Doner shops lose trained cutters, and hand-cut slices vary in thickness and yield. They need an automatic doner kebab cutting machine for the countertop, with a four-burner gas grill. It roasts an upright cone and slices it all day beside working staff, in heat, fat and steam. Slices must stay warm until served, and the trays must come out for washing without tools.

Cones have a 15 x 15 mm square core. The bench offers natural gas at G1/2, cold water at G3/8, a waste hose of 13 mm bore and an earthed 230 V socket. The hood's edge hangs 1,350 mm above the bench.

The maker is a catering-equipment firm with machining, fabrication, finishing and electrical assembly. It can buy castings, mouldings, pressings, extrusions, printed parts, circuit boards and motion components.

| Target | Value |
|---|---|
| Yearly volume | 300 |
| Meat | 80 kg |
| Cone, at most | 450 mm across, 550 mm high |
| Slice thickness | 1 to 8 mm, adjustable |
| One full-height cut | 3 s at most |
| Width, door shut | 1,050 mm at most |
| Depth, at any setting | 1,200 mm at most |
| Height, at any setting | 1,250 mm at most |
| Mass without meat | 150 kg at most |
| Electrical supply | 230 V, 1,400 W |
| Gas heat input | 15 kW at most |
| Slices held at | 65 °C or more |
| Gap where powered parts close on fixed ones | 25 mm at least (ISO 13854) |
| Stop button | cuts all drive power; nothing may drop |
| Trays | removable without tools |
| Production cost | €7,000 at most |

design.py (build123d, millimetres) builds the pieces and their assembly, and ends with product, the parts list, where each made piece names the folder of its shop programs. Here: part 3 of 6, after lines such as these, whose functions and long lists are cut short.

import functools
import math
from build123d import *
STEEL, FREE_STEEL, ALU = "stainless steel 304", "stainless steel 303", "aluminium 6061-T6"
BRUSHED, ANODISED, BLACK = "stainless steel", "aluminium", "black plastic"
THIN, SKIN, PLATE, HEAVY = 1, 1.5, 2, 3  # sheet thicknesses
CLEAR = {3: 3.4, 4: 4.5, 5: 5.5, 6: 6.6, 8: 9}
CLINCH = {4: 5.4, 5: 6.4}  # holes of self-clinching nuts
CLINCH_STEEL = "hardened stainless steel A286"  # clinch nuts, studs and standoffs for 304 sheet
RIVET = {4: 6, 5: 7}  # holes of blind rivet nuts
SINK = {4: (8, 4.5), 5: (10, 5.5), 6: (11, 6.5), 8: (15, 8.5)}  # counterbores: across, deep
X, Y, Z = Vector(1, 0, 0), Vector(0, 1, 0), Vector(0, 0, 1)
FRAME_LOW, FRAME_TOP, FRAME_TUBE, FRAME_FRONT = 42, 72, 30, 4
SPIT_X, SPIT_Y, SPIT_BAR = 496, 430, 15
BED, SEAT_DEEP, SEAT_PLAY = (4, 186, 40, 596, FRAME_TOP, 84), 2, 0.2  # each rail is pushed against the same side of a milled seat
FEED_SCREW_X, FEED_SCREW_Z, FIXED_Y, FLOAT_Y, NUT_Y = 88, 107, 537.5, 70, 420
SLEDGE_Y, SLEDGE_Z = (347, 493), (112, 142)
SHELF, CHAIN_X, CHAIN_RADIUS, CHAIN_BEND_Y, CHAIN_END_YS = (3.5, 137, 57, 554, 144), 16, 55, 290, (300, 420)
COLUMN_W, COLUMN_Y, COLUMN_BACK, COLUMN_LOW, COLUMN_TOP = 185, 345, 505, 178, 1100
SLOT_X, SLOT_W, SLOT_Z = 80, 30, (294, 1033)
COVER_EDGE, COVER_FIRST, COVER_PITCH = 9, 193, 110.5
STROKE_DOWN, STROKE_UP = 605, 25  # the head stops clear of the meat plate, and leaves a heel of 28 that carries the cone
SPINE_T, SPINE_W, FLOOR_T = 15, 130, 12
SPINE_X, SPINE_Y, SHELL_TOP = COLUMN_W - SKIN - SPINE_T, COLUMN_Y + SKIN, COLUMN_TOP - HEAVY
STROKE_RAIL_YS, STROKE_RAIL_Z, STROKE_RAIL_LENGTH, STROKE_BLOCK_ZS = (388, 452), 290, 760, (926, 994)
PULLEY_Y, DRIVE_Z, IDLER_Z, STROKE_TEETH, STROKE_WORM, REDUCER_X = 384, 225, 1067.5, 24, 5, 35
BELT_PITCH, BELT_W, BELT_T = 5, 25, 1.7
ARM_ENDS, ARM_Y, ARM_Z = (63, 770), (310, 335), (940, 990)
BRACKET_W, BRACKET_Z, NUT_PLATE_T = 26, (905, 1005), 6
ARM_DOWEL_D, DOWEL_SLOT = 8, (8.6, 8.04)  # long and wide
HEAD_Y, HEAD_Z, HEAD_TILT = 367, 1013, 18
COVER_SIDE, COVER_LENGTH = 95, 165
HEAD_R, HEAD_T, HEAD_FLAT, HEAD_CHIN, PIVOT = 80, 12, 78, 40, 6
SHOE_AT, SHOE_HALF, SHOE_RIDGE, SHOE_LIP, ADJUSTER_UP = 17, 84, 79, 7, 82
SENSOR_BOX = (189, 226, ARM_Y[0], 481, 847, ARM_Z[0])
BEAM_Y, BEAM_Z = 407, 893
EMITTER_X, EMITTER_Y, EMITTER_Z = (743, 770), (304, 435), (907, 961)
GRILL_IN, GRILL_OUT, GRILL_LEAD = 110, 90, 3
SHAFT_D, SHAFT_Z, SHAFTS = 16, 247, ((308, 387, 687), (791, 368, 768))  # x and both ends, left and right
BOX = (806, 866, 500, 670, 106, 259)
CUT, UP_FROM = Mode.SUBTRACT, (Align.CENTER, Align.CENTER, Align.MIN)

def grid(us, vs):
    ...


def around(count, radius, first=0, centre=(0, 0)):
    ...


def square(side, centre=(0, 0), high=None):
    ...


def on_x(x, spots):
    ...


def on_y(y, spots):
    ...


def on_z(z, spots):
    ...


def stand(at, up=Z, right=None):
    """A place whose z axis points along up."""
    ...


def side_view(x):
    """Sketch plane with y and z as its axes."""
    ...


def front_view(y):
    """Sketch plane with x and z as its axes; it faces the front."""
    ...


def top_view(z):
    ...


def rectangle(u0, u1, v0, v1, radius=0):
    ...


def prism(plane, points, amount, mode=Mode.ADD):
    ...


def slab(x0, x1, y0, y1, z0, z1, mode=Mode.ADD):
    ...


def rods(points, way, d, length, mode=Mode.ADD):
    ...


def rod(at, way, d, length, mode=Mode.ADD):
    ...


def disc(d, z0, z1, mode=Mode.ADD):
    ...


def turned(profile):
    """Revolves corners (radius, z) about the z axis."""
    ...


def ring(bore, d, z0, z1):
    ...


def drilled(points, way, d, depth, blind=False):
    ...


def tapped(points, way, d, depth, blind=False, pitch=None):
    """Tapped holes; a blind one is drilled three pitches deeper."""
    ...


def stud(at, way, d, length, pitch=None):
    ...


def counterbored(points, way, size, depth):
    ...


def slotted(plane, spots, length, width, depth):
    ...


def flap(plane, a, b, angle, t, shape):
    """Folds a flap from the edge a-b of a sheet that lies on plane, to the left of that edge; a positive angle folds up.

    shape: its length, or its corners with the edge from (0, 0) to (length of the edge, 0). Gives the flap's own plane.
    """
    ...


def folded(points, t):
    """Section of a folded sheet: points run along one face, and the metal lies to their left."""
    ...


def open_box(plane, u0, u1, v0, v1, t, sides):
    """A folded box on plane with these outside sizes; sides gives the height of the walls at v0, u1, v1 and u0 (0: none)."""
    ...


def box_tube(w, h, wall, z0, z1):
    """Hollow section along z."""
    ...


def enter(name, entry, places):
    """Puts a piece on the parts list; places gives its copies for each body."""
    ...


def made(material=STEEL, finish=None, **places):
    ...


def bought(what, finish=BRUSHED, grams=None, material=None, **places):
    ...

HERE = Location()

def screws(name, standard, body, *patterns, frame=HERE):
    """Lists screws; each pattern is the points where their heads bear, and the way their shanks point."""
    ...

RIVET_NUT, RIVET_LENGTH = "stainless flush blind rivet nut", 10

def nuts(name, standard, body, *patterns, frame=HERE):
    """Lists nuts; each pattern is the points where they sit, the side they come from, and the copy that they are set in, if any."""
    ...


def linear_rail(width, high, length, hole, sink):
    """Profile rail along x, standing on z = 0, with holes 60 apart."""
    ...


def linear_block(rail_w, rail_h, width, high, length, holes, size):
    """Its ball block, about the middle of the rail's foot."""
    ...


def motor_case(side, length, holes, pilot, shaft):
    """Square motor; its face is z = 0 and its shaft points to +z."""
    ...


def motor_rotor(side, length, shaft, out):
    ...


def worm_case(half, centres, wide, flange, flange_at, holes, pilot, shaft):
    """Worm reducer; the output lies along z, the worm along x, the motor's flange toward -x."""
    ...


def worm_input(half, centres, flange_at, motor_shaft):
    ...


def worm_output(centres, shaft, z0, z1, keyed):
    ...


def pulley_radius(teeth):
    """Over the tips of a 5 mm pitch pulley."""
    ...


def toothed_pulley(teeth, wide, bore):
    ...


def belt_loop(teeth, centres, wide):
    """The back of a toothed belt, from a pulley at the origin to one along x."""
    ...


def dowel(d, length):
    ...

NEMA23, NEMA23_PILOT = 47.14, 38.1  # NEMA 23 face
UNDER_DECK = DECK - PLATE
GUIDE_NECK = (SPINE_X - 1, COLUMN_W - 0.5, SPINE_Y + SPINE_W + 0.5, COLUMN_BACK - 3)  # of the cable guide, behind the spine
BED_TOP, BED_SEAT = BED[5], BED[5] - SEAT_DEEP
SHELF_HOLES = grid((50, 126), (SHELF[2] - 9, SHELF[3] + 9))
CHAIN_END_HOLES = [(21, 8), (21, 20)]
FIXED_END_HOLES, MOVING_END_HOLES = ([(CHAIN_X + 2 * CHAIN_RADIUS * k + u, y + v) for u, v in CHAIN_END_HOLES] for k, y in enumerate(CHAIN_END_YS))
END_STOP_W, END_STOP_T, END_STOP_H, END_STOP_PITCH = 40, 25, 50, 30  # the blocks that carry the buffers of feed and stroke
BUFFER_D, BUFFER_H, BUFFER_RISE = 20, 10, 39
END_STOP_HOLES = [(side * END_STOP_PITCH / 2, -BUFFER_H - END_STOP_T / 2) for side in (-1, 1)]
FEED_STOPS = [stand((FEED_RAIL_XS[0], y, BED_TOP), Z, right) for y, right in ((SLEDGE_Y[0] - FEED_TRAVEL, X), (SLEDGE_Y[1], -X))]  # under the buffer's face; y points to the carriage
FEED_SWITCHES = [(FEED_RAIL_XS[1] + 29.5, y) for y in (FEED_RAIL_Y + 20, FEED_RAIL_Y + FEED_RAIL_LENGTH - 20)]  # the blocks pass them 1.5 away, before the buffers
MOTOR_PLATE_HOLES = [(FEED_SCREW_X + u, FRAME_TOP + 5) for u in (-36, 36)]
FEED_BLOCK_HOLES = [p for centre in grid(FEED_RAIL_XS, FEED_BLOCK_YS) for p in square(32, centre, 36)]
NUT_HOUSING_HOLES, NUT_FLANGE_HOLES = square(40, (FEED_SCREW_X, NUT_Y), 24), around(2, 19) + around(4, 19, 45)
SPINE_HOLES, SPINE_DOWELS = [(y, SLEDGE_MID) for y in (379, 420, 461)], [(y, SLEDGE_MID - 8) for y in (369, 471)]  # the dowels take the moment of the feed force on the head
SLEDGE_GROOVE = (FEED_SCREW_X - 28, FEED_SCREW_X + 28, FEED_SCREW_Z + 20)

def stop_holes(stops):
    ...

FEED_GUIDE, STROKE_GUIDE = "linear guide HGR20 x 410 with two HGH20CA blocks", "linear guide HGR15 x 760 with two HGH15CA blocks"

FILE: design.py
@made(ALU, base=HERE)
def make_feed_motor_plate():
    face, centre = BED[3] + 6, (FEED_SCREW_X, FEED_SCREW_Z)
    with BuildPart() as plate:
        prism(front_view(face), [(FEED_SCREW_X - 44, FRAME_TOP - 2), (FEED_SCREW_X + 44, FRAME_TOP - 2), (FEED_SCREW_X + 32, 138, 4), (FEED_SCREW_X - 32, 138, 4)], 6)
        drilled(on_y(face, [centre]), -Y, NEMA23_PILOT + 0.3, 6)
        tapped(on_y(face, square(NEMA23, centre)), -Y, 4, 6)
        drilled(on_y(face, MOTOR_PLATE_HOLES), -Y, CLEAR[4], 6)
    return plate.part


FEED_MOTOR, FEED_MOTOR_UNIT = stand((FEED_SCREW_X, BED[3] + 6, FEED_SCREW_Z), -Y), "closed-loop stepper motor NEMA 23, 57 x 62 with encoder, 0.55 Nm, 2.8 A, 48 V"
FEED_SOCKETS = [(12, 0), (-12, 0)]  # power, encoder


@bought(FEED_MOTOR_UNIT, "black paint", 430, base=FEED_MOTOR)
def make_feed_motor():
    """Its drive is limited to 1.8 A, so that it stalls at about 400 N on the screw; the drive then trips on the lag."""
    with BuildPart() as case:
        motor_case(57, 62, NEMA23, NEMA23_PILOT, 8)
        rods(on_z(-62, FEED_SOCKETS), -Z, 12, 8)
    return case.part


@bought(FEED_MOTOR_UNIT, "steel", 150, feed_screw=FEED_MOTOR)
def make_feed_rotor():
    with BuildPart() as rotor:
        motor_rotor(57, 62, 8, 21)
    return rotor.part


screws("Motor plate screw", "ISO4762 M4x16", "base", (on_y(BED[3] + 6, MOTOR_PLATE_HOLES), -Y))
screws("Feed motor screw", "ISO4762 M4x10", "base", (on_z(-5, square(NEMA23)), Z), frame=FEED_MOTOR)


@made(ALU, column=HERE)
def make_feed_carriage():
    low, top = SLEDGE_Z
    with BuildPart() as carriage:
        slab(8.5, SPINE_X, *SLEDGE_Y, low, top)
        slab(*SLEDGE_GROOVE[:2], *SLEDGE_Y, low, SLEDGE_GROOVE[2], CUT)
        counterbored(on_z(top, FEED_BLOCK_HOLES + NUT_HOUSING_HOLES), -Z, 5, top - low)
        tapped(on_x(SPINE_X, SPINE_HOLES), -X, 8, 16, True)
        drilled(on_x(SPINE_X, SPINE_DOWELS), -X, 6, 14, True)
        tapped(on_z(top, MOVING_END_HOLES), -Z, 4, 11, True)
    return carriage.part


screws("Feed block screw", "ISO4762 M5x30", "column", (on_z(SLEDGE_Z[1] - SINK[5][1], FEED_BLOCK_HOLES), -Z))
screws("Nut housing screw", "ISO4762 M5x20", "column", (on_z(SLEDGE_Z[1] - SINK[5][1], NUT_HOUSING_HOLES), -Z))
SHELF_TOP, CHAIN_END_LENGTH, CHAIN_EAR = SHELF[4] + SKIN, 26, 3
GUIDE_FOOT = SHELF_TOP + 1


@made(base=HERE)
def make_chain_shelf():
    """Bridges the carriage's travel; the column's energy chain lies on its side on it."""
    x0, x1, y0, y1, z = SHELF
    left = x0 + 2 * SKIN
    with BuildPart() as shelf:
        prism(side_view(left), folded([(y0 - 16, BED_TOP), (y0 + SKIN, BED_TOP), (y0 + SKIN, z), (y1 - SKIN, z), (y1 - SKIN, BED_TOP), (y1 + 16, BED_TOP)], SKIN), x1 - left)
        flap(top_view(z), (left, y1 - 25), (left, y0 + 25), 90, SKIN, 16)
        prism(front_view(y1 + 16), rectangle(FEED_SCREW_X - 20, FEED_SCREW_X + 20, FRAME_TOP, FEED_SCREW_Z + 18, 5), 20, CUT)
        drilled(on_z(BED_TOP, SHELF_HOLES), Z, CLEAR[5], SKIN)
        drilled(on_z(z, FIXED_END_HOLES), Z, 4, SKIN)
    return shelf.part


screws("Shelf screw", "ISO7380 M4x10", "base", (on_z(BED_TOP + SKIN, SHELF_HOLES), -Z))


@bought("end bracket with strain relief, for an energy chain 15 x 15, R55", BLACK, 7, "PA6-GF30",
        base=Pos(CHAIN_X, CHAIN_END_YS[0], SHELF_TOP), column=Pos(CHAIN_X + 2 * CHAIN_RADIUS, CHAIN_END_YS[1], GUIDE_FOOT))
def make_chain_end():
    with BuildPart() as end:
        slab(-10, 10, 0, CHAIN_END_LENGTH, 0, 19)
        slab(10, 27, 0, CHAIN_END_LENGTH, 0, CHAIN_EAR)
        slab(-8, 8, 0, CHAIN_END_LENGTH, 1.5, 17.5, CUT)
        drilled(on_z(0, CHAIN_END_HOLES), Z, CLEAR[4], CHAIN_EAR)
    return end.part


@bought("STUD M4x10", material=CLINCH_STEEL, base=[Pos(x, y, SHELF[4]) for x, y in FIXED_END_HOLES])
def make_shelf_stud():
    with BuildPart() as pin:
        disc(4, 0, 10)
    return pin.part


nuts("Shelf nut", "ISO4032 M4", "base", (on_z(SHELF_TOP + CHAIN_EAR, FIXED_END_HOLES), Z))


@made("PA12", BLACK, column=HERE)
def make_cable_guide():
    """Carries the cables from the chain up through the deck's slot, clear of its edges."""
    x0, x1, y0, y1 = GUIDE_NECK
    mouth, left, edge, low, top = CHAIN_END_YS[1] + CHAIN_END_LENGTH + 1, CHAIN_X + 2 * CHAIN_RADIUS - 11, SHELF[1] + 3, SLEDGE_Z[1], UNDER_DECK - 4
    with BuildPart() as guide:
        slab(edge, edge + 14, CHAIN_END_YS[1], y0, low, GUIDE_FOOT)
        slab(left, edge + 2, mouth, y1, GUIDE_FOOT, top)
        slab(edge, x1, y0, y1, low, top)
        slab(x0, x1, y0, y1, top, COLUMN_LOW - 1)
        slab(left + SKIN, edge, mouth, y1 - SKIN, GUIDE_FOOT + SKIN, top, CUT)
        slab(edge, edge + 2, y0 + SKIN, y1 - SKIN, GUIDE_FOOT + SKIN, top, CUT)
        slab(edge + 2, x1 - SKIN, y0 + SKIN, y1 - SKIN, low + SKIN, top, CUT)
        slab(x0 + SKIN, x1 - SKIN, y0 + SKIN, y1 - SKIN, top, COLUMN_LOW, CUT)
        drilled(on_z(low, MOVING_END_HOLES), Z, CLEAR[4], GUIDE_FOOT - low)
    return guide.part


screws("Guide screw", "ISO7380 M4x16", "column", (on_z(GUIDE_FOOT + CHAIN_EAR, MOVING_END_HOLES), -Z))


SPINE_BACK, FLOOR_MID = SPINE_X + SPINE_T, COLUMN_LOW + FLOOR_T / 2
COVER_ZS = [COVER_FIRST + COVER_PITCH * k for k in range(9)]
STROKE_RAIL_HOLES = grid(STROKE_RAIL_YS, range(STROKE_RAIL_Z + 20, STROKE_RAIL_Z + STROKE_RAIL_LENGTH, 60))
RIDER_Z = (STROKE_BLOCK_ZS[0] - 25, STROKE_BLOCK_ZS[1] + 25)
STROKE_STOPS = [stand((SPINE_X, STROKE_RAIL_YS[1], z), -X, right) for z, right in ((RIDER_Z[0] - STROKE_DOWN, -Y), (RIDER_Z[1] + STROKE_UP, Y))]
STROKE_SWITCHES = [(STROKE_RAIL_YS[0] + 24.5, z) for z in (STROKE_RAIL_Z + 3, STROKE_RAIL_Z + STROKE_RAIL_LENGTH - 18)]  # likewise beside the blocks; the cut runs to 3 short of the lower buffer
FLOOR_HOLES, SIDE_HOLES = [(y, FLOOR_MID) for y in (368, 396, 424, 452)], [(y, COVER_FIRST) for y in (374, 467)]
SHELL_HOLES, BACK_HOLES = [(y, FLOOR_MID) for y in (440, 480)], [(COLUMN_W - 13, z) for z in (260, 640, 1020)]
LID_HOLES, JACK_AT = [(SPINE_X + SPINE_T / 2, y) for y in (356, 415, 466)], (140, PULLEY_Y)
RAIL_SEAT_X, SHELL_INSIDE = SPINE_X + SEAT_DEEP, COLUMN_BACK - SKIN - PLATE
IDLER_HOLES, IDLER_TRAVEL, IDLER_WEB, IDLER_RECESS, IDLER_BLOCK = [(PULLEY_Y + v, IDLER_Z) for v in (-11, 11)], 5, 5, 18, (40, 30)
LINER_X, LINER_Y, LINER_FLANGE = 92, 456, 14
LINER_HOLES, SHELL_FOOT_HOLES = grid((16, 78), (470, 488)), [(x, FLOOR_MID) for x in (LINER_X - 20, LINER_X + 20)]
STROKE_BLOCK_HOLES = [p for centre in grid(STROKE_RAIL_YS, STROKE_BLOCK_ZS) for p in square(26, centre)]
BELT_FACE = PULLEY_Y - pulley_radius(STROKE_TEETH) - BELT_T
RIDER_X = (RAIL_SEAT_X - 48, RAIL_SEAT_X - 28)
COUPLER_AT = (420, 927)
LOOP_D, LOOP_Y, LOOP_TOP, RISER_XS, LOOP_CLAMP_Z = 5, 496.5, 720, (146, 141), (660, 690)  # the two cables that rise behind the spine and hang down to the arm
LOOP_HANG = 65  # straight below the clamp, before the loop turns up
LOOP_CLAMP_HOLES = [(SPINE_X + SPINE_T / 2, z) for z in (LOOP_CLAMP_Z[0] + 8, LOOP_CLAMP_Z[1] - 8)]
COUPLER_HOLES = [(COUPLER_AT[0], COUPLER_AT[1] + rise) for rise in (-20, 20)]
BRACKET_HOLES = [(sum(RIDER_X) / 2, z) for z in (926, 960, 994)]
ARM_HOLES, ARM_DOWELS = square(13, (SLOT_X, sum(ARM_Z) / 2), 30), [(SLOT_X, BRACKET_Z[0] + 9), (SLOT_X, BRACKET_Z[1] - 9)]
CLAMP_HOLES, CABLE_WINDOW_Z = square(39, (SLOT_X, 924), 22), (958, 972)
STROKE_REDUCER = stand((REDUCER_X, PULLEY_Y, DRIVE_Z), X, -Z)
STROKE_MOTOR, SERVO_HOLES = stand((REDUCER_X, PULLEY_Y + 25, DRIVE_Z + 58), -Z, Y), 49.5
REDUCER_FEET = square(34, (REDUCER_X, PULLEY_Y + 4), 45)


@made(ALU, column=HERE)
def make_spine():
    with BuildPart() as spine:
        slab(SPINE_X, SPINE_BACK, SPINE_Y, SPINE_Y + SPINE_W, SLEDGE_Z[0], SHELL_TOP)
        counterbored(on_x(SPINE_BACK, SPINE_HOLES), -X, 8, SPINE_T)
        counterbored(on_x(SPINE_BACK, FLOOR_HOLES), -X, 6, SPINE_T)
        drilled(on_x(SPINE_BACK, SPINE_DOWELS), -X, 6, SPINE_T)
        for y in STROKE_RAIL_YS:
            prism(side_view(SPINE_X), rectangle(y - 7.5, y + 7.5 + SEAT_PLAY, STROKE_RAIL_Z - 3.5, STROKE_RAIL_Z + STROKE_RAIL_LENGTH + 3.5, 3), SEAT_DEEP, CUT)
        tapped(on_x(RAIL_SEAT_X, STROKE_RAIL_HOLES), X, 4, SPINE_T - SEAT_DEEP)
        tapped(on_x(SPINE_BACK, SIDE_HOLES), -X, 4, SPINE_T)
        tapped(stop_holes(STROKE_STOPS), X, 5, SPINE_T)
        tapped(on_x(SPINE_BACK, STROKE_SWITCHES), -X, 3, SPINE_T)
        slotted(side_view(SPINE_X), IDLER_HOLES, CLEAR[8], CLEAR[8] + IDLER_TRAVEL, SPINE_T)  # to tension the belt
        slotted(side_view(SPINE_X + IDLER_WEB), IDLER_HOLES, IDLER_RECESS, IDLER_RECESS + IDLER_TRAVEL, SPINE_T)
        tapped(on_y(SPINE_Y, [(COLUMN_W - COVER_EDGE, z) for z in COVER_ZS]), Y, 4, 10, True)
        tapped(on_y(SPINE_Y + SPINE_W, LOOP_CLAMP_HOLES), -Y, 4, 10, True)
        tapped(on_z(SHELL_TOP, LID_HOLES), -Z, 5, 11, True)
    return spine.part


screws("Spine screw", "ISO4762 M8x20", "column", (on_x(SPINE_BACK - SINK[8][1], SPINE_HOLES), -X))


@bought("ISO2338 6x24", column=[stand((SPINE_X - 12, y, z), X) for y, z in SPINE_DOWELS])
def make_spine_dowel():
    return dowel(6, 24)


@bought(STROKE_GUIDE, "steel", 1100, column=[stand((RAIL_SEAT_X, y, STROKE_RAIL_Z), -X, Z) for y in STROKE_RAIL_YS])
def make_stroke_rail():
    with BuildPart() as rail:
        linear_rail(15, 15, STROKE_RAIL_LENGTH, 4.5, (7.5, 5.3))
    return rail.part


@bought(STROKE_GUIDE, "steel", 180, arm=[stand((RAIL_SEAT_X, y, z), -X, Z) for y, z in grid(STROKE_RAIL_YS, STROKE_BLOCK_ZS)])
def make_stroke_block():
    with BuildPart() as block:
        linear_block(15, 15, 34, 28, 62, (26, 26), 4)
    return block.part


screws("Stroke rail screw", "ISO4762 M4x20", "column", (on_x(RAIL_SEAT_X - 9.7, STROKE_RAIL_HOLES), X))


END_STOPS = {"base": FEED_STOPS, "column": STROKE_STOPS}
BUFFER_SEAT = Vector(0, -BUFFER_H, BUFFER_RISE)


def on_stops(*spots):
    return {body: [at * spot for at in stops for spot in spots] for body, stops in END_STOPS.items()}


@made(ALU, **END_STOPS)
def make_buffer_block():
    """Stands beyond a rail's end and holds its buffer square against the end face of the carriage."""
    with BuildPart() as block:
        slab(-END_STOP_W / 2, END_STOP_W / 2, -BUFFER_H - END_STOP_T, -BUFFER_H, 0, END_STOP_H)
        drilled(on_z(END_STOP_H, END_STOP_HOLES), -Z, CLEAR[5], END_STOP_H)
        tapped([BUFFER_SEAT], -Y, 6, 12, True)
    return block.part


enter("Buffer block screw", {"bought": "ISO4762 M5x60", "finish": BRUSHED, "material": STEEL}, on_stops(*(Pos(p) for p in on_z(END_STOP_H, END_STOP_HOLES))))


@bought("buffer 20 x 10, polyurethane rubber of 80 Shore A on a steel foot with M6 stud", "black rubber", 10, **on_stops(stand(BUFFER_SEAT, Y)))
def make_buffer():
    with BuildPart() as buffer:
        turned([(0, 0), (BUFFER_D / 2, 0), (BUFFER_D / 2, BUFFER_H, 1.5), (0, BUFFER_H)])
        stud((0, 0, 0), -Z, 6, 9)
    return buffer.part


HOME_AT = (SHAFTS[1][2] - GRILL_OUT - 15, 205)  # it comes within 2 of the grill's rear post
HOME_SPACER = 10  # brings the switch's whole face in front of that post
SWITCH_PLACES = {"base": [stand((x, y, BED_TOP), Z, Y) for x, y in FEED_SWITCHES], "column": [stand((SPINE_X, y, z), -X, Z) for y, z in STROKE_SWITCHES],
                 "slide": [stand((BOX[0] - HOME_SPACER, *HOME_AT), -X, Y)]}


@bought("inductive proximity switch 26 x 12 x 12, 24 V PNP, range 4, on a lead with M8 plug", "#e8b018 plastic", 12, **SWITCH_PLACES)
def make_end_switch():
    with BuildPart() as switch:
        prism(top_view(0), rectangle(-13, 13, -6, 6, 1.5), 12)
        disc(CLEAR[3], 0, 12, CUT)
        disc(6, 9, 12, CUT)
    return switch.part


enter("Switch screw", {"bought": "ISO4762 M3x14", "finish": BRUSHED, "material": STEEL}, {body: [at * Pos(0, 0, 9) for at in SWITCH_PLACES[body]] for body in ("base", "column")})


@bought("spacer sleeve 3.2 x 8 x 10", grams=3, material=STEEL, slide=stand((BOX[0], *HOME_AT), -X))
def make_home_spacer():
    with BuildPart() as spacer:
        ring(3.2, 8, 0, HOME_SPACER)
    return spacer.part


screws("Home switch screw", "ISO4762 M3x25", "slide", ([(0, 0, 9)], -Z), frame=SWITCH_PLACES["slide"][0])


@made(ALU, column=HERE)
def make_column_floor():
    rear = SHELL_INSIDE
    with BuildPart() as floor:
        prism(top_view(COLUMN_LOW), [(PLATE, COLUMN_Y + 10), (SPINE_X, COLUMN_Y + 10), (SPINE_X, SPINE_Y + SPINE_W - 10), (SPINE_X - 20, SPINE_Y + SPINE_W + 10, 8), (SPINE_X - 20, rear), (PLATE, rear, 3)], FLOOR_T)
        counterbored(on_z(COLUMN_LOW, REDUCER_FEET), Z, 5, FLOOR_T)
        tapped(on_x(SPINE_X, FLOOR_HOLES), -X, 6, 14, True)
        tapped(on_x(PLATE, SHELL_HOLES), X, 4, 10, True)
        tapped(on_y(rear, SHELL_FOOT_HOLES), -Y, 4, 10, True)
    return floor.part


screws("Floor screw", "ISO4762 M6x20", "column", (on_x(SPINE_BACK - SINK[6][1], FLOOR_HOLES), -X))
screws("Stroke reducer screw", "ISO4762 M5x16", "column", (on_z(COLUMN_LOW + SINK[5][1], REDUCER_FEET), Z))
STROKE_WORM_UNIT = "worm reducer size 25, 5:1, 10 Nm, input for a 60 servo with 14 shaft, keyed output shaft 11"
SERVO = "servo motor 60 x 140, 400 W, 48 V, 1.27 Nm, with encoder and 24 V power-off brake"


@bought(STROKE_WORM_UNIT, "#3b6ea5 paint", 480, column=STROKE_REDUCER)
def make_stroke_reducer():
    with BuildPart() as case:
        worm_case(35, 25, 42, 60, 58, SERVO_HOLES, 50, 11)
        tapped(on_x(35, square(45, (4, 0), 34)), -X, 5, 11)
    return case.part


@bought(STROKE_WORM_UNIT, "steel", 70, stroke_rotor=STROKE_REDUCER)
def make_stroke_worm():
    with BuildPart() as worm:
        worm_input(35, 25, 58, 14)
    return worm.part


@bought(STROKE_WORM_UNIT, "bronze", 190, stroke_pulley=STROKE_REDUCER)
def make_stroke_worm_wheel():
    with BuildPart() as wheel:
        worm_output(25, 11, -20, SLOT_X - REDUCER_X + 15, (SLOT_X - REDUCER_X - 13, SLOT_X - REDUCER_X + 13))
    return wheel.part


@bought(SERVO, "black paint", 1350, column=STROKE_MOTOR)
def make_servo():
    with BuildPart() as case:
        motor_case(60, 140, SERVO_HOLES, 50, 14)
        slab(30, 42, -10, 10, -50, -30)  # sockets for power and brake, and for the encoder
        slab(30, 42, -10, 10, -135, -115)
    return case.part


@bought(SERVO, "steel", 350, stroke_rotor=STROKE_MOTOR)
def make_servo_rotor():
    with BuildPart() as rotor:
        motor_rotor(60, 140, 14, 25)
    return rotor.part


screws("Servo screw", "ISO4762 M4x12", "column", (on_z(-5, square(SERVO_HOLES)), Z), frame=STROKE_MOTOR)


@bought("timing pulley HTD 5M, 24 teeth, 25 wide, bore 11 with keyway", ANODISED, 80, stroke_pulley=stand((SLOT_X, PULLEY_Y, DRIVE_Z), X, -Z))
def make_stroke_pulley():
    with BuildPart() as pulley:
        toothed_pulley(STROKE_TEETH, BELT_W + 2, 11)
        tapped([(19, 0, 0)], -X, 6, 12)
    return pulley.part


screws("Pulley set screw", "ISO4026 M6x8", "stroke_pulley", ([(SLOT_X, PULLEY_Y, DRIVE_Z - 15)], Z))


IDLER, IDLER_UNIT = stand((SLOT_X, PULLEY_Y, IDLER_Z), X), "idler pulley HTD 5M, 24 teeth, 25 wide, on two sealed ball bearings, bore 12"


@bought(IDLER_UNIT, ANODISED, 75, stroke_idler=IDLER)
def make_idler_pulley():
    with BuildPart() as pulley:
        toothed_pulley(STROKE_TEETH, BELT_W + 2, 17.04)
        disc(21.04, -10.02, 10.02, CUT)
    return pulley.part


@bought(IDLER_UNIT, "steel", 35, column=IDLER)
def make_idler_rings():
    with BuildPart() as rings:
        turned([(6, -17), (8.5, -17), (8.5, -10), (10.5, -10), (10.5, 10), (8.5, 10), (8.5, 17), (6, 17)])
    return rings.part


@made(FREE_STEEL, column=IDLER)
def make_idler_axle():
    with BuildPart() as axle:
        turned([(0, -16.5), (5.5, -16.5), (5.98, -16), (5.98, 17), (6.02, 17.5), (6.02, 44), (5.5, 45), (0, 45)])
        tapped([(0, 0, -16.5)], Z, 6, 12, True)
    return axle.part


@made(ALU, column=IDLER)
def make_idler_block():
    """Its foot starts to lift off the spine at 140 N m; belt and drive put 90 on it at most."""
    root, (w, h) = SPINE_X - SLOT_X, IDLER_BLOCK
    with BuildPart() as block:
        slab(-w / 2, w / 2, -h / 2, h / 2, 17, root)
        drilled([(0, 0, 17)], Z, 12, 29, True)
        tapped(on_z(root, [(y - PULLEY_Y, 0) for y, _ in IDLER_HOLES]), -Z, 8, 16, True)
        tapped([(0, h / 2, JACK_AT[0] - SLOT_X)], -Y, 5, 18, True)
    return block.part


@bought("ISO7089 M8", material=STEEL, column=[stand(p, X) for p in on_x(SPINE_X + IDLER_WEB, IDLER_HOLES)])
def make_idler_washer():
    with BuildPart() as washer:
        ring(8.4, 16, 0, 1.6)
    return washer.part


@bought("shaft end washer 6.6 x 16 x 2", grams=3, column=IDLER * Pos(0, 0, -19))
def make_end_washer():
    with BuildPart() as washer:
        ring(6.6, 16, 0, 2)
    return washer.part


screws("Idler end screw", "ISO4762 M6x12", "column", ([(0, 0, -19)], Z), frame=IDLER)
screws("Idler screw", "ISO4762 M8x20", "column", (on_x(SPINE_X + IDLER_WEB + 1.6, IDLER_HOLES), -X))
screws("Jack screw", "ISO7380 M5x30", "column", (on_z(COLUMN_TOP, [JACK_AT]), -Z))  # only draws the belt to 150 N a strand; the idler screws hold it there


@bought("timing belt HTD 5M-25, polyurethane with steel cords, 1805 long", "white plastic", 190, "TPU", column=stand((SLOT_X, PULLEY_Y, DRIVE_Z), X, Z))
def make_stroke_belt():
    with BuildPart() as belt:
        belt_loop((STROKE_TEETH, STROKE_TEETH), IDLER_Z - DRIVE_Z, BELT_W)
    return belt.part


@made(ALU, arm=HERE)
def make_stroke_carriage():
    with BuildPart() as carriage:
        slab(*RIDER_X, BELT_FACE, STROKE_RAIL_YS[1] + 20, *RIDER_Z)
        counterbored(on_x(RIDER_X[0], STROKE_BLOCK_HOLES), X, 4, RIDER_X[1] - RIDER_X[0])
        tapped(on_y(BELT_FACE, BRACKET_HOLES), Y, 8, 16, True)
        tapped(on_x(RIDER_X[0], COUPLER_HOLES), X, 3, 9, True)
    return carriage.part


COUPLER_LIFTS = (8, 21)  # of the blade motor's socket and the sensors'


@bought("plug coupler with two keyed 8-pole sockets at each end, 24 V 8 A", BLACK, 35, arm=stand((RIDER_X[0], *COUPLER_AT), -X, Z))
def make_arm_coupler():
    """The arm comes with its own leads, which plug in here."""
    with BuildPart() as coupler:
        slab(-24, 24, -8, 8, 0, 3)
        slab(-11, 11, -8, 8, 3, 28)
        rods([(-15, 0, lift) for lift in COUPLER_LIFTS], X, 11, 30)
        drilled(on_z(0, [(z - COUPLER_AT[1], 0) for _, z in COUPLER_HOLES]), Z, CLEAR[3], 3)
    return coupler.part


LOOP_CLAMP_FOOT, LOOP_CLAMP_T, LOOP_GRIP = 8, 14, 0.3


@made("PA12", BLACK, column=HERE)
def make_loop_clamp():
    """Holds the fixed end of the hanging loop. Each cable is pressed into it going up and coming down, and the shell's back shuts the grooves."""
    (low, top), seat, back, r = LOOP_CLAMP_Z, SPINE_Y + SPINE_W, SHELL_INSIDE - 2, (LOOP_D - LOOP_GRIP) / 2
    root, tip, knee, face = SPINE_BACK - 0.5, LINER_X + 3, RISER_XS[0] + 8, top_view(low)
    with BuildPart() as clamp:
        prism(face, [(root, seat), (root, seat + LOOP_CLAMP_FOOT), (knee + 10, seat + LOOP_CLAMP_FOOT, 3), (knee, back, 3), (tip, back, 1), (tip, back - LOOP_CLAMP_T, 3),
                     (knee - 5, back - LOOP_CLAMP_T, 3), (knee + 1, seat, 3)], top - low)
        for xs in (RISER_XS, *([RIDER_X[0] - lift] for lift in COUPLER_LIFTS)):
            left, right = min(xs) - r, max(xs) + r
            prism(face, [(left, back), (left, LOOP_Y - r, r), (right, LOOP_Y - r, r), (right, back)], top - low, CUT)
        drilled(on_y(seat, LOOP_CLAMP_HOLES), Y, CLEAR[4], LOOP_CLAMP_FOOT)
    return clamp.part


screws("Loop clamp screw", "ISO7380 M4x16", "column", (on_y(SPINE_Y + SPINE_W + LOOP_CLAMP_FOOT, LOOP_CLAMP_HOLES), -Y))
screws("Coupler screw", "ISO7380 M3x10", "arm", (on_x(RIDER_X[0] - 3, COUPLER_HOLES), X))
screws("Stroke block screw", "ISO4762 M4x20", "arm", (on_x(RIDER_X[0] + SINK[4][1], STROKE_BLOCK_HOLES), X))
BRACKET_X, BRACKET_FRONT, RIB_FRONT = (SLOT_X - 26, RIDER_X[1]), SPINE_Y + 2.5, ARM_Y[1] + NUT_PLATE_T

@made(ALU, arm=HERE)
def make_arm_bracket():
    """Its rib reaches through the slot; the cables of the head pass through its window, in front of the belt."""
    low, top = CABLE_WINDOW_Z
    with BuildPart() as bracket:
        slab(*BRACKET_X, BRACKET_FRONT, BELT_FACE, *BRACKET_Z)
        prism(front_view(BRACKET_FRONT), rectangle(SLOT_X - BRACKET_W / 2, SLOT_X + BRACKET_W / 2, *BRACKET_Z, 5), BRACKET_FRONT - RIB_FRONT)
        prism(front_view(BELT_FACE), rectangle(SLOT_X - 10, SLOT_X + 10, low, top, 5.5), BELT_FACE - RIB_FRONT, CUT)
        prism(front_view(BELT_FACE), rectangle(SLOT_X - 10, SLOT_X + 41, low, top, 5.5), 12, CUT)
        counterbored(on_y(BELT_FACE, ARM_HOLES), -Y, 6, BELT_FACE - RIB_FRONT)
        counterbored(on_y(BRACKET_FRONT, BRACKET_HOLES), Y, 8, BELT_FACE - BRACKET_FRONT)
        tapped(on_y(BELT_FACE, CLAMP_HOLES), -Y, 5, BELT_FACE - BRACKET_FRONT)
        drilled(on_y(RIB_FRONT, ARM_DOWELS), Y, ARM_DOWEL_D, 11.5, True)
    return bracket.part


@bought("ISO2338 8x16", arm=[stand(p, Y) for p in on_y(ARM_Y[1] + 0.5, ARM_DOWELS)])
def make_arm_dowel():
    """The two level the arm, and take its 216 N m at the drive's peak with 2.6 kN each."""
    return dowel(ARM_DOWEL_D, 16)


screws("Bracket screw", "ISO4762 M8x20", "arm", (on_y(BRACKET_FRONT + SINK[8][1], BRACKET_HOLES), Y))
screws("Arm screw", "ISO4762 M6x25", "arm", (on_y(BELT_FACE - SINK[6][1], ARM_HOLES), -Y))


@bought("belt clamp plate HTD 5M-25", ANODISED, 38, arm=stand((SLOT_X, BELT_FACE, 924), -Y))
def make_belt_clamp():
    with BuildPart() as clamp:
        slab(-25, 25, -19, 19, -9, 0)
        slab(-12.8, 12.8, -19, 19, -BELT_T, 0, CUT)
        drilled(on_x(-12.8, [(BELT_PITCH * k, -BELT_T - 0.6) for k in range(-3, 4)]), X, 3, 25.6)
        drilled(on_z(0, square(39, high=22)), -Z, CLEAR[5], 9)
    return clamp.part


screws("Belt clamp screw", "ISO7380 M5x20", "arm", (on_y(BELT_FACE + 9, CLAMP_HOLES), -Y))
LEFT_ROW, RIGHT_ROW = ([(x, z) for z in COVER_ZS] for x in (COVER_EDGE, COLUMN_W - COVER_EDGE))
BACKING = 8  # leaves less than a finger between these plates and the belt
SPLICE_HOLES, BADGE_HOLES = grid((SLOT_X - 10, SLOT_X + 10), (COVER_FIRST, 280)), [(42, 1063), (136, 1063)]


@made(column=HERE)
def make_column_cover():
    face = front_view(SPINE_Y)
    with BuildPart() as cover:
        prism(face, rectangle(0, COLUMN_W, COLUMN_LOW, SHELL_TOP, 1), SKIN)
        prism(face, rectangle(SLOT_X - SLOT_W / 2, SLOT_X + SLOT_W / 2, *SLOT_Z, 2), SKIN, CUT)
        prism(face, rectangle(SLOT_X - 0.75, SLOT_X + 0.75, COLUMN_LOW, SLOT_Z[0]), SKIN, CUT)
        drilled(on_y(COLUMN_Y, LEFT_ROW + RIGHT_ROW + SPLICE_HOLES + BADGE_HOLES), Y, CLEAR[4], SKIN)
    return cover.part


@made(column=HERE)
def make_cover_splice():
    with BuildPart() as splice:
        prism(front_view(SPINE_Y + BACKING), rectangle(SLOT_X - 19, SLOT_X + 19, COLUMN_LOW + 6, 289, 3), BACKING)
        tapped(on_y(SPINE_Y, SPLICE_HOLES), Y, 4, BACKING)
    return splice.part


@made(column=HERE)
def make_badge_plate():
    with BuildPart() as plate:
        prism(front_view(SPINE_Y + BACKING), rectangle(33, 145, 1048, 1088, 3), BACKING)
        tapped(on_y(SPINE_Y, BADGE_HOLES), Y, 4, BACKING)
    return plate.part


@made(column=HERE)
def make_column_shell():
    rear = COLUMN_BACK - SKIN
    with BuildPart() as shell:
        prism(top_view(COLUMN_LOW), folded([(COLUMN_W - 5, rear), (0, rear), (0, SPINE_Y), (19, SPINE_Y)], PLATE), SHELL_TOP - COLUMN_LOW)
        drilled(on_y(SPINE_Y, LEFT_ROW), Y, CLINCH[4], PLATE)
        drilled(on_y(rear, BACK_HOLES), -Y, CLINCH[4], PLATE)
        drilled(on_x(0, SHELL_HOLES), X, CLEAR[4], PLATE)
        drilled(on_y(rear, SHELL_FOOT_HOLES), -Y, CLEAR[4], PLATE)
    return shell.part


@made(column=HERE)
def make_column_liner():
    """Closes the shell's corner to a tube, seven times as stiff in twist as the spine, to which floor and lid tie it: 30 N at the edge give 0.2."""
    low = COLUMN_LOW + FLOOR_T + 1
    plan = [(LINER_X + LINER_FLANGE, SHELL_INSIDE), (LINER_X, SHELL_INSIDE), (LINER_X, LINER_Y), (PLATE, LINER_Y), (PLATE, LINER_Y - LINER_FLANGE)]
    with BuildPart() as liner:
        prism(top_view(low), folded(plan, THIN), SHELL_TOP - low)
    return liner.part


@made(column=HERE)
def make_liner_cap():
    with BuildPart() as cap:
        prism(top_view(SHELL_TOP - HEAVY), rectangle(PLATE + 0.1, LINER_X - 0.1, LINER_Y + 0.1, SHELL_INSIDE - 0.1, 2.5), HEAVY)
        drilled(on_z(SHELL_TOP, LINER_HOLES), -Z, CLINCH[5], HEAVY)
    return cap.part


@made(column=HERE)
def make_column_side():
    with BuildPart() as side:
        prism(top_view(COLUMN_LOW), folded([(COLUMN_W, SPINE_Y), (COLUMN_W, COLUMN_BACK), (COLUMN_W - 22, COLUMN_BACK)], SKIN), SHELL_TOP - COLUMN_LOW)
        drilled(on_x(COLUMN_W, SIDE_HOLES), -X, CLEAR[4], SKIN)
        drilled(on_y(COLUMN_BACK, BACK_HOLES), -Y, CLEAR[4], SKIN)
    return side.part


@made(column=HERE)
def make_column_lid():
    with BuildPart() as lid:
        prism(top_view(SHELL_TOP), rectangle(0, COLUMN_W, COLUMN_Y, COLUMN_BACK, 2), HEAVY)
        drilled(on_z(COLUMN_TOP, LID_HOLES + LINER_HOLES + [JACK_AT]), -Z, CLEAR[5], HEAVY)
    return lid.part


screws("Lid screw", "ISO7380 M5x12", "column", (on_z(COLUMN_TOP, LID_HOLES + LINER_HOLES), -Z))
nuts("Liner nut", "CLINCH M5", "column", (on_z(SHELL_TOP - HEAVY, LINER_HOLES), -Z, "Liner cap-1"))
nuts("Shell nut", "CLINCH M4", "column", (on_y(SPINE_Y + PLATE, LEFT_ROW), Y, "Column shell-1"), (on_y(COLUMN_BACK - SKIN - PLATE, BACK_HOLES), -Y, "Column shell-1"))
screws("Splice screw", "ISO7380 M4x8", "column", (on_y(COLUMN_Y, SPLICE_HOLES + BADGE_HOLES), Y))
screws("Cover screw", "ISO7380 M4x10", "column", (on_y(COLUMN_Y, RIGHT_ROW), Y))
screws("Shell screw", "ISO7380 M4x6", "column", (on_y(COLUMN_Y, LEFT_ROW), Y), (on_y(COLUMN_BACK, BACK_HOLES), -Y))
screws("Side screw", "ISO7380 M4x10", "column", (on_x(COLUMN_W, SIDE_HOLES), -X), (on_x(0, SHELL_HOLES), X), (on_y(COLUMN_BACK - SKIN, SHELL_FOOT_HOLES), -Y))


# ---------------------------------------------------------------- arm and its sensors

ARM_MID_Y, ARM_MID_Z = sum(ARM_Y) / 2, sum(ARM_Z) / 2
ARM_W, ARM_H = ARM_Y[1] - ARM_Y[0], ARM_Z[1] - ARM_Z[0]
ARM_AXIS = stand((0, ARM_MID_Y, ARM_MID_Z), X)  # z is the machine's x, x its y
ARM_WINDOW, ARM_NOTCH = (SLOT_X - 10, SLOT_X + 22), (23, 19)
SENSOR_WAY_X, MOTOR_WAY, EMITTER_MID = 211, (SPIT_X - 34, 962), sum(EMITTER_X) / 2
EMITTER_SCREW_Z = ARM_Z[0] + 11


@made(arm=ARM_AXIS)
def make_arm_tube():
    low, top = (z - ARM_MID_Z for z in CABLE_WINDOW_Z)
    with BuildPart() as tube:
        box_tube(ARM_W, ARM_H, PLATE, ARM_ENDS[0] + PLATE, ARM_ENDS[1] - PLATE)
        drilled(on_x(ARM_W / 2, [(z - ARM_MID_Z, x) for x, z in ARM_HOLES]), -X, CLEAR[6], PLATE)
        prism(side_view(ARM_W / 2), rectangle(low, top, *ARM_WINDOW, 5), -PLATE, CUT)
        slab(-ARM_W, ARM_W, ARM_H / 2 - ARM_NOTCH[1], ARM_H, SPIT_X - ARM_NOTCH[0], SPIT_X + ARM_NOTCH[0], CUT)  # clears the spindle housing
        drilled([(-ARM_W / 2, MOTOR_WAY[1] - ARM_MID_Z, MOTOR_WAY[0])], X, 14, PLATE)
        drilled(on_y(-ARM_H / 2, [(0, SENSOR_WAY_X)]), Y, 14, PLATE)
        drilled(on_y(-ARM_H / 2, [(0, EMITTER_MID)]), Y, 10.5, PLATE)
        drilled([(-ARM_W / 2, EMITTER_SCREW_Z - ARM_MID_Z, EMITTER_MID)], X, RIVET[4], PLATE)
    return tube.part


@made(arm=[ARM_AXIS * Pos(0, 0, x) for x in (ARM_ENDS[0], ARM_ENDS[1] - PLATE)])
def make_arm_cap():
    with BuildPart() as cap:
        prism(top_view(0), rectangle(-ARM_W / 2, ARM_W / 2, -ARM_H / 2, ARM_H / 2, 2 * PLATE), PLATE)
    return cap.part


@made(arm=HERE)
def make_arm_nut_plate():
    """Welded to the back of the arm; its upright has the outline of the bracket's rib. The upper dowel places it, the lower one levels it in an upright slot."""
    face, (low, top), (z0, z1) = front_view(RIB_FRONT), CABLE_WINDOW_Z, BRACKET_Z
    left, right, heel, toe, under, over = SLOT_X - BRACKET_W / 2, SLOT_X + BRACKET_W / 2, ARM_ENDS[0] + 1, SLOT_X + 60, ARM_Z[0] + 6, ARM_Z[1] - 6
    with BuildPart() as plate:
        prism(face, [(left, z0, 5), (right, z0, 5), (right, under, 3), (toe, under, 3), (toe, over, 3), (right, over, 3), (right, z1, 5), (left, z1, 5),
                     (left, over + 3), (heel, over), (heel, under), (left, under - 3)], NUT_PLATE_T)
        prism(face, rectangle(*ARM_WINDOW, low, top, 5.5), NUT_PLATE_T, CUT)
        tapped(on_y(RIB_FRONT, ARM_HOLES), -Y, 6, NUT_PLATE_T)
        drilled(on_y(RIB_FRONT, ARM_DOWELS[1:]), -Y, ARM_DOWEL_D, NUT_PLATE_T)
        slotted(face, ARM_DOWELS[:1], *DOWEL_SLOT[::-1], NUT_PLATE_T)
    return plate.part


SENSOR_WINDOW, CARRIER_T = (395, 470, 860, 925), 10
CARRIER_HOLES = [(SENSOR_BOX[0] + CARRIER_T / 2, y) for y in (360, 470)]
CARRIER_FRONT_HOLES = [(SENSOR_BOX[0] + CARRIER_T / 2, z) for z in (865, 925)]
THERMOMETER_D, THERMOMETERS = 14, [(447, BEAM_Z + rise) for rise in (-20, 0, 20)]


@made(arm=HERE)
def make_sensor_housing():
    x0, x1, y0, y1, z0, z1 = SENSOR_BOX
    with BuildPart() as housing:
        open_box(Plane((x1, 0, 0), x_dir=Z, z_dir=-X), z0, z1, y0, y1, SKIN, [x1 - x0, x1 - x0, 0, x1 - x0])
        prism(side_view(x1), rectangle(*SENSOR_WINDOW, 3), -SKIN, CUT)
        drilled([(SENSOR_WAY_X, ARM_MID_Y, z1)], -Z, 14.5, SKIN)
        drilled(on_z(z0, CARRIER_HOLES), Z, CLEAR[3], z1 - z0)
        drilled(on_y(y0, CARRIER_FRONT_HOLES), Y, CLEAR[3], SKIN)
    return housing.part


@made(arm=HERE)
def make_sensor_shield():
    """Closes the housing and shades its window from the grill."""
    x0, x1, _, y1, z0, z1 = SENSOR_BOX
    face = front_view(y1 + SKIN)
    with BuildPart() as shield:
        prism(face, [(x0, z0), (x1 + 38, z0), (x1 + 38, z1 - 3, 3), (x0, z1 - 3)], SKIN)
        flap(face, (x1 + 3, z0), (x1 + 38, z0), 90, SKIN, 14)
    return shield.part


@made(ALU, arm=HERE)
def make_sensor_carrier():
    x0, _, y0, y1, z0, z1 = SENSOR_BOX
    with BuildPart() as carrier:
        slab(x0, x0 + CARRIER_T, y0 + SKIN, y1 - 0.5, z0 + SKIN, z1 - SKIN)
        tapped(on_y(y0 + SKIN, CARRIER_FRONT_HOLES), Y, 3, 8, True)
        tapped(on_x(x0, [(BEAM_Y + 3, BEAM_Z)] + THERMOMETERS), X, 6, CARRIER_T)
        tapped(on_z(z0 + SKIN, CARRIER_HOLES), Z, 3, 8, True)
        tapped(on_z(z1 - SKIN, CARRIER_HOLES), -Z, 3, 8, True)
    return carrier.part


screws("Carrier screw", "ISO7380 M3x8", "arm", (on_z(SENSOR_BOX[4], CARRIER_HOLES), Z), (on_z(SENSOR_BOX[5], CARRIER_HOLES), -Z), (on_y(SENSOR_BOX[2], CARRIER_FRONT_HOLES), Y))


def barrel_sensor(d, length):
    with BuildPart() as sensor:
        turned([(0, 0), (d / 2, 0), (d / 2, length), (d / 2 - 2, length), (d / 2 - 2, length - 1), (0, length - 1)])
        stud((0, 0, 0), -Z, 6, 9)
    return sensor.part


@bought("laser barrier receiver for 100 C ambient, 24 V PNP, M6 stud, on a lead with plug", BLACK, 18, arm=stand((SENSOR_BOX[0] + CARRIER_T, BEAM_Y + 3, BEAM_Z), X))
def make_laser_receiver():
    return barrel_sensor(20, 20)


@bought("sealed infrared thermometer head with silicon lens, for 100 C ambient, 24 V, RS-485, M6 stud, on a lead with plug", "black paint", 18, arm=[stand((SENSOR_BOX[0] + CARRIER_T, y, z), X) for y, z in THERMOMETERS])
def make_thermometer():
    return barrel_sensor(THERMOMETER_D, 26)


@bought("smoked borosilicate glass 83 x 73 x 2 with heat-reflecting coat, cut to size and drilled", "#23262a plastic", 25, "glass", arm=side_view(SENSOR_BOX[1] - SKIN - PLATE).location)
def make_sensor_window():
    """Bedded in oven-grade silicone. It passes the red laser and throws back the burners' heat rays, so the thermometers stand through it."""
    y0, y1, z0, z1 = SENSOR_WINDOW
    with BuildPart() as window:
        prism(top_view(0), rectangle(y0 - 4, y1 + 4, z0 - 4, z1 + 4, 3), PLATE)
        drilled(on_z(0, THERMOMETERS), Z, THERMOMETER_D + 0.5, PLATE)
    return window.part


STEM_SCREW_ZS = (917, 931)


@made(ALU, arm=HERE)
def make_emitter_housing():
    with BuildPart() as housing:
        slab(*EMITTER_X, *EMITTER_Y, *EMITTER_Z)
        slab(*EMITTER_X, ARM_Y[0], ARM_Y[1] + 0.2, ARM_Z[0], EMITTER_Z[1], CUT)
        prism(side_view(EMITTER_X[0]), rectangle(ARM_Y[1] + 8, EMITTER_Y[1] - 6, EMITTER_Z[0] + 6, EMITTER_Z[1] - 6, 7), 20, CUT)
        drilled([(EMITTER_MID, ARM_MID_Y, EMITTER_Z[0])], Z, 10, ARM_Z[0] - EMITTER_Z[0])
        drilled([(EMITTER_MID, EMITTER_Y[0], EMITTER_SCREW_Z)], Y, CLEAR[4], ARM_Y[0] - EMITTER_Y[0])
        tapped(on_y(EMITTER_Y[0], [(EMITTER_MID, z) for z in STEM_SCREW_ZS]), Y, 4, ARM_MID_Y - EMITTER_Y[0] - 4)
    return housing.part


@bought("laser barrier emitter for 100 C ambient, class 2, 24 V, side looking, on a 10 stem with socket", BRUSHED, 70, arm=Pos(EMITTER_MID, ARM_MID_Y, BEAM_Z))
def make_laser_emitter():
    stem = ARM_Z[0] + PLATE - BEAM_Z
    with BuildPart() as emitter:
        rod((0, -12, 0), Y, 20, BEAM_Y - ARM_MID_Y + 24)
        disc(9.95, 0, stem)
        disc(6, 12, stem, CUT)
        rod((-10, BEAM_Y + 3 - ARM_MID_Y, 0), X, 8, 2, CUT)
    return emitter.part


@bought("knurled thumb screw M4 x 16, stainless", grams=7, arm=stand((EMITTER_MID, ARM_MID_Y - 4.975 - 16, STEM_SCREW_ZS[1]), -Y))
def make_aiming_screw():
    with BuildPart() as screw:
        turned([(0, 0), (6.5, 0), (6.5, 7, 1), (0, 7)])
        stud((0, 0, 0), -Z, 4, 16)
    return screw.part


screws("Stem set screw", "ISO4026 M4x14", "arm", ([(EMITTER_MID, ARM_MID_Y - 4.975 - 14, STEM_SCREW_ZS[0])], Y))
nuts("Emitter nut", RIVET_NUT + " M4", "arm", ([(EMITTER_MID, ARM_Y[0], EMITTER_SCREW_Z)], -Y, "Arm tube-1"))
screws("Emitter screw", "ISO7380 M4x12", "arm", ([(EMITTER_MID, EMITTER_Y[0], EMITTER_SCREW_Z)], Y))


# ---------------------------------------------------------------- cutting head: z runs along the spindle toward the meat, y up

SPINDLE_WAY = Vector(0, math.cos(math.radians(HEAD_TILT)), math.sin(math.radians(HEAD_TILT)))
HEAD_PLANE = Plane((SPIT_X, HEAD_Y, HEAD_Z), x_dir=-X, z_dir=SPINDLE_WAY)
HEAD = HEAD_PLANE.location
SADDLE_HALF, SADDLE_HIGH, SADDLE_LENGTH = COVER_SIDE / 2 - SKIN, 44, 100
HEAD_HOLES, COVER_SCREW = around(4, 29, 45), (-35, -88)
MOTOR_AT, SPIGOT_END, BEARING_ATS = -88, 14, (-33, -3)
GUARD_PIN_UP, GUARD_PIN_D, GUARD_PIN_IN = 14.5, 4, 11


def in_head(y, z):
    """Where a point of the machine's side view lies in the head's."""
    p = HEAD_PLANE.to_local_coords(Vector(SPIT_X, y, z))
    return p.Y, p.Z


@made(arm=HEAD)
def make_head_saddle():
    """Straddles the arm and is welded to it."""
    h = SADDLE_HALF
    front, rear, top = ARM_Y[0] - 0.1, ARM_Y[1] + 0.1, ARM_Z[1]
    with BuildPart() as saddle:
        prism(front_view(SADDLE_HIGH), folded([(h, -SADDLE_LENGTH), (h, 0), (-h, 0), (-h, -SADDLE_LENGTH)], HEAVY), 2 * SADDLE_HIGH)
        prism(side_view(-h), [in_head(front, top), in_head(rear, top), in_head(rear, 900), in_head(front, 900)], 2 * h, CUT)
        disc(40.4, -HEAVY, 0, CUT)
        drilled(on_z(0, HEAD_HOLES), -Z, CLEAR[5], HEAVY)
        for side in (1, -1):
            drilled(on_x(side * h, [COVER_SCREW]), X * -side, CLINCH[4], HEAVY)
    return saddle.part


@made(ALU, arm=HEAD)
def make_spindle_housing():
    seat, clip = BEARING_ATS[0], BEARING_ATS[1] + 8
    with BuildPart() as housing:
        turned([(19.1, MOTOR_AT), (39, MOTOR_AT), (39, MOTOR_AT + 8), (20, MOTOR_AT + 8), (20, -HEAVY - 10), (36, -HEAVY - 10), (36, -HEAVY), (19.98, -HEAVY), (19.98, SPIGOT_END - 0.5),
                (19.5, SPIGOT_END), (14.5, SPIGOT_END), (14, SPIGOT_END - 0.5), (14, clip + 1.3), (14.7, clip + 1.3), (14.7, clip), (14, clip), (14, seat), (12, seat), (12, MOTOR_AT + 2), (19.1, MOTOR_AT + 2)])
        tapped(on_z(-HEAVY, HEAD_HOLES), -Z, 5, 10)
        tapped(on_z(MOTOR_AT, square(NEMA23)), Z, 4, 8)
        drilled([(-6.8, 20, MOTOR_AT + 31)], -Y, 6, 14)  # in line with the coupling's screw on the spindle
    return housing.part


@made(ALU, arm=HEAD)
def make_head_plate():
    with BuildPart() as plate:
        disc(2 * HEAD_R, 0, HEAD_T)
        slab(-HEAD_R, HEAD_R, -HEAD_R, -HEAD_CHIN, 0, HEAD_T, CUT)  # the slices fall out below
        for side in (1, -1):
            slab(side * HEAD_FLAT, side * HEAD_R, -HEAD_R, HEAD_R, 0, HEAD_T, CUT)
        prism(top_view(0), [(-34, 70), (34, 70), (0, ADJUSTER_UP + 12, 14)], HEAD_T)
        disc(40, 0, HEAD_T, CUT)
        counterbored(on_z(HEAD_T, HEAD_HOLES), -Z, 5, HEAD_T)
        tapped([(0, ADJUSTER_UP, HEAD_T)], -Z, 6, HEAD_T)
        for side in (1, -1):
            tapped([(side * HEAD_FLAT, 0, PIVOT)], X * -side, 5, 12, True)
            drilled([(side * HEAD_FLAT, GUARD_PIN_UP, PIVOT)], X * -side, GUARD_PIN_D, GUARD_PIN_IN + 1, True)
    return plate.part


@bought("ISO2338 4x24", material=STEEL, arm=[HEAD * stand((side * (HEAD_FLAT - GUARD_PIN_IN), GUARD_PIN_UP, PIVOT), X * side) for side in (1, -1)])
def make_guard_pin():
    return dowel(GUARD_PIN_D, 24)


screws("Head screw", "ISO4762 M5x18", "arm", (on_z(HEAD_T - SINK[5][1], HEAD_HOLES), -Z), frame=HEAD)


@bought("BEARING 6001", arm=[HEAD * Pos(0, 0, z) for z in BEARING_ATS])
def make_spindle_bearing_outer():
    with BuildPart() as outer:
        ring(17.2, 28, 0, 8)
    return outer.part


@bought("BEARING 6001", blade=[HEAD * Pos(0, 0, z) for z in BEARING_ATS])
def make_spindle_bearing_inner():
    with BuildPart() as inner:
        ring(12, 17.1, 0, 8)
    return inner.part


@made(FREE_STEEL, blade=HEAD)
def make_spindle_spacer():
    """Its collar keeps it within 0.5 of the axis until the spindle is in."""
    low, top = BEARING_ATS[0] + 8, BEARING_ATS[1]
    with BuildPart() as spacer:
        ring(12.2, 16, low, top)
        ring(12.2, 27, low + 5, low + 10)
    return spacer.part


@bought("retaining clip DIN 472, 28 x 1.2", "blackened steel", 2, "spring steel", arm=HEAD * Pos(0, 0, BEARING_ATS[1] + 8))
def make_spindle_circlip():
    with BuildPart() as clip:
        ring(23.6, 29.4, 0, 1.2)
        slab(-2.5, 2.5, 0, 16, 0, 1.2, CUT)
    return clip.part
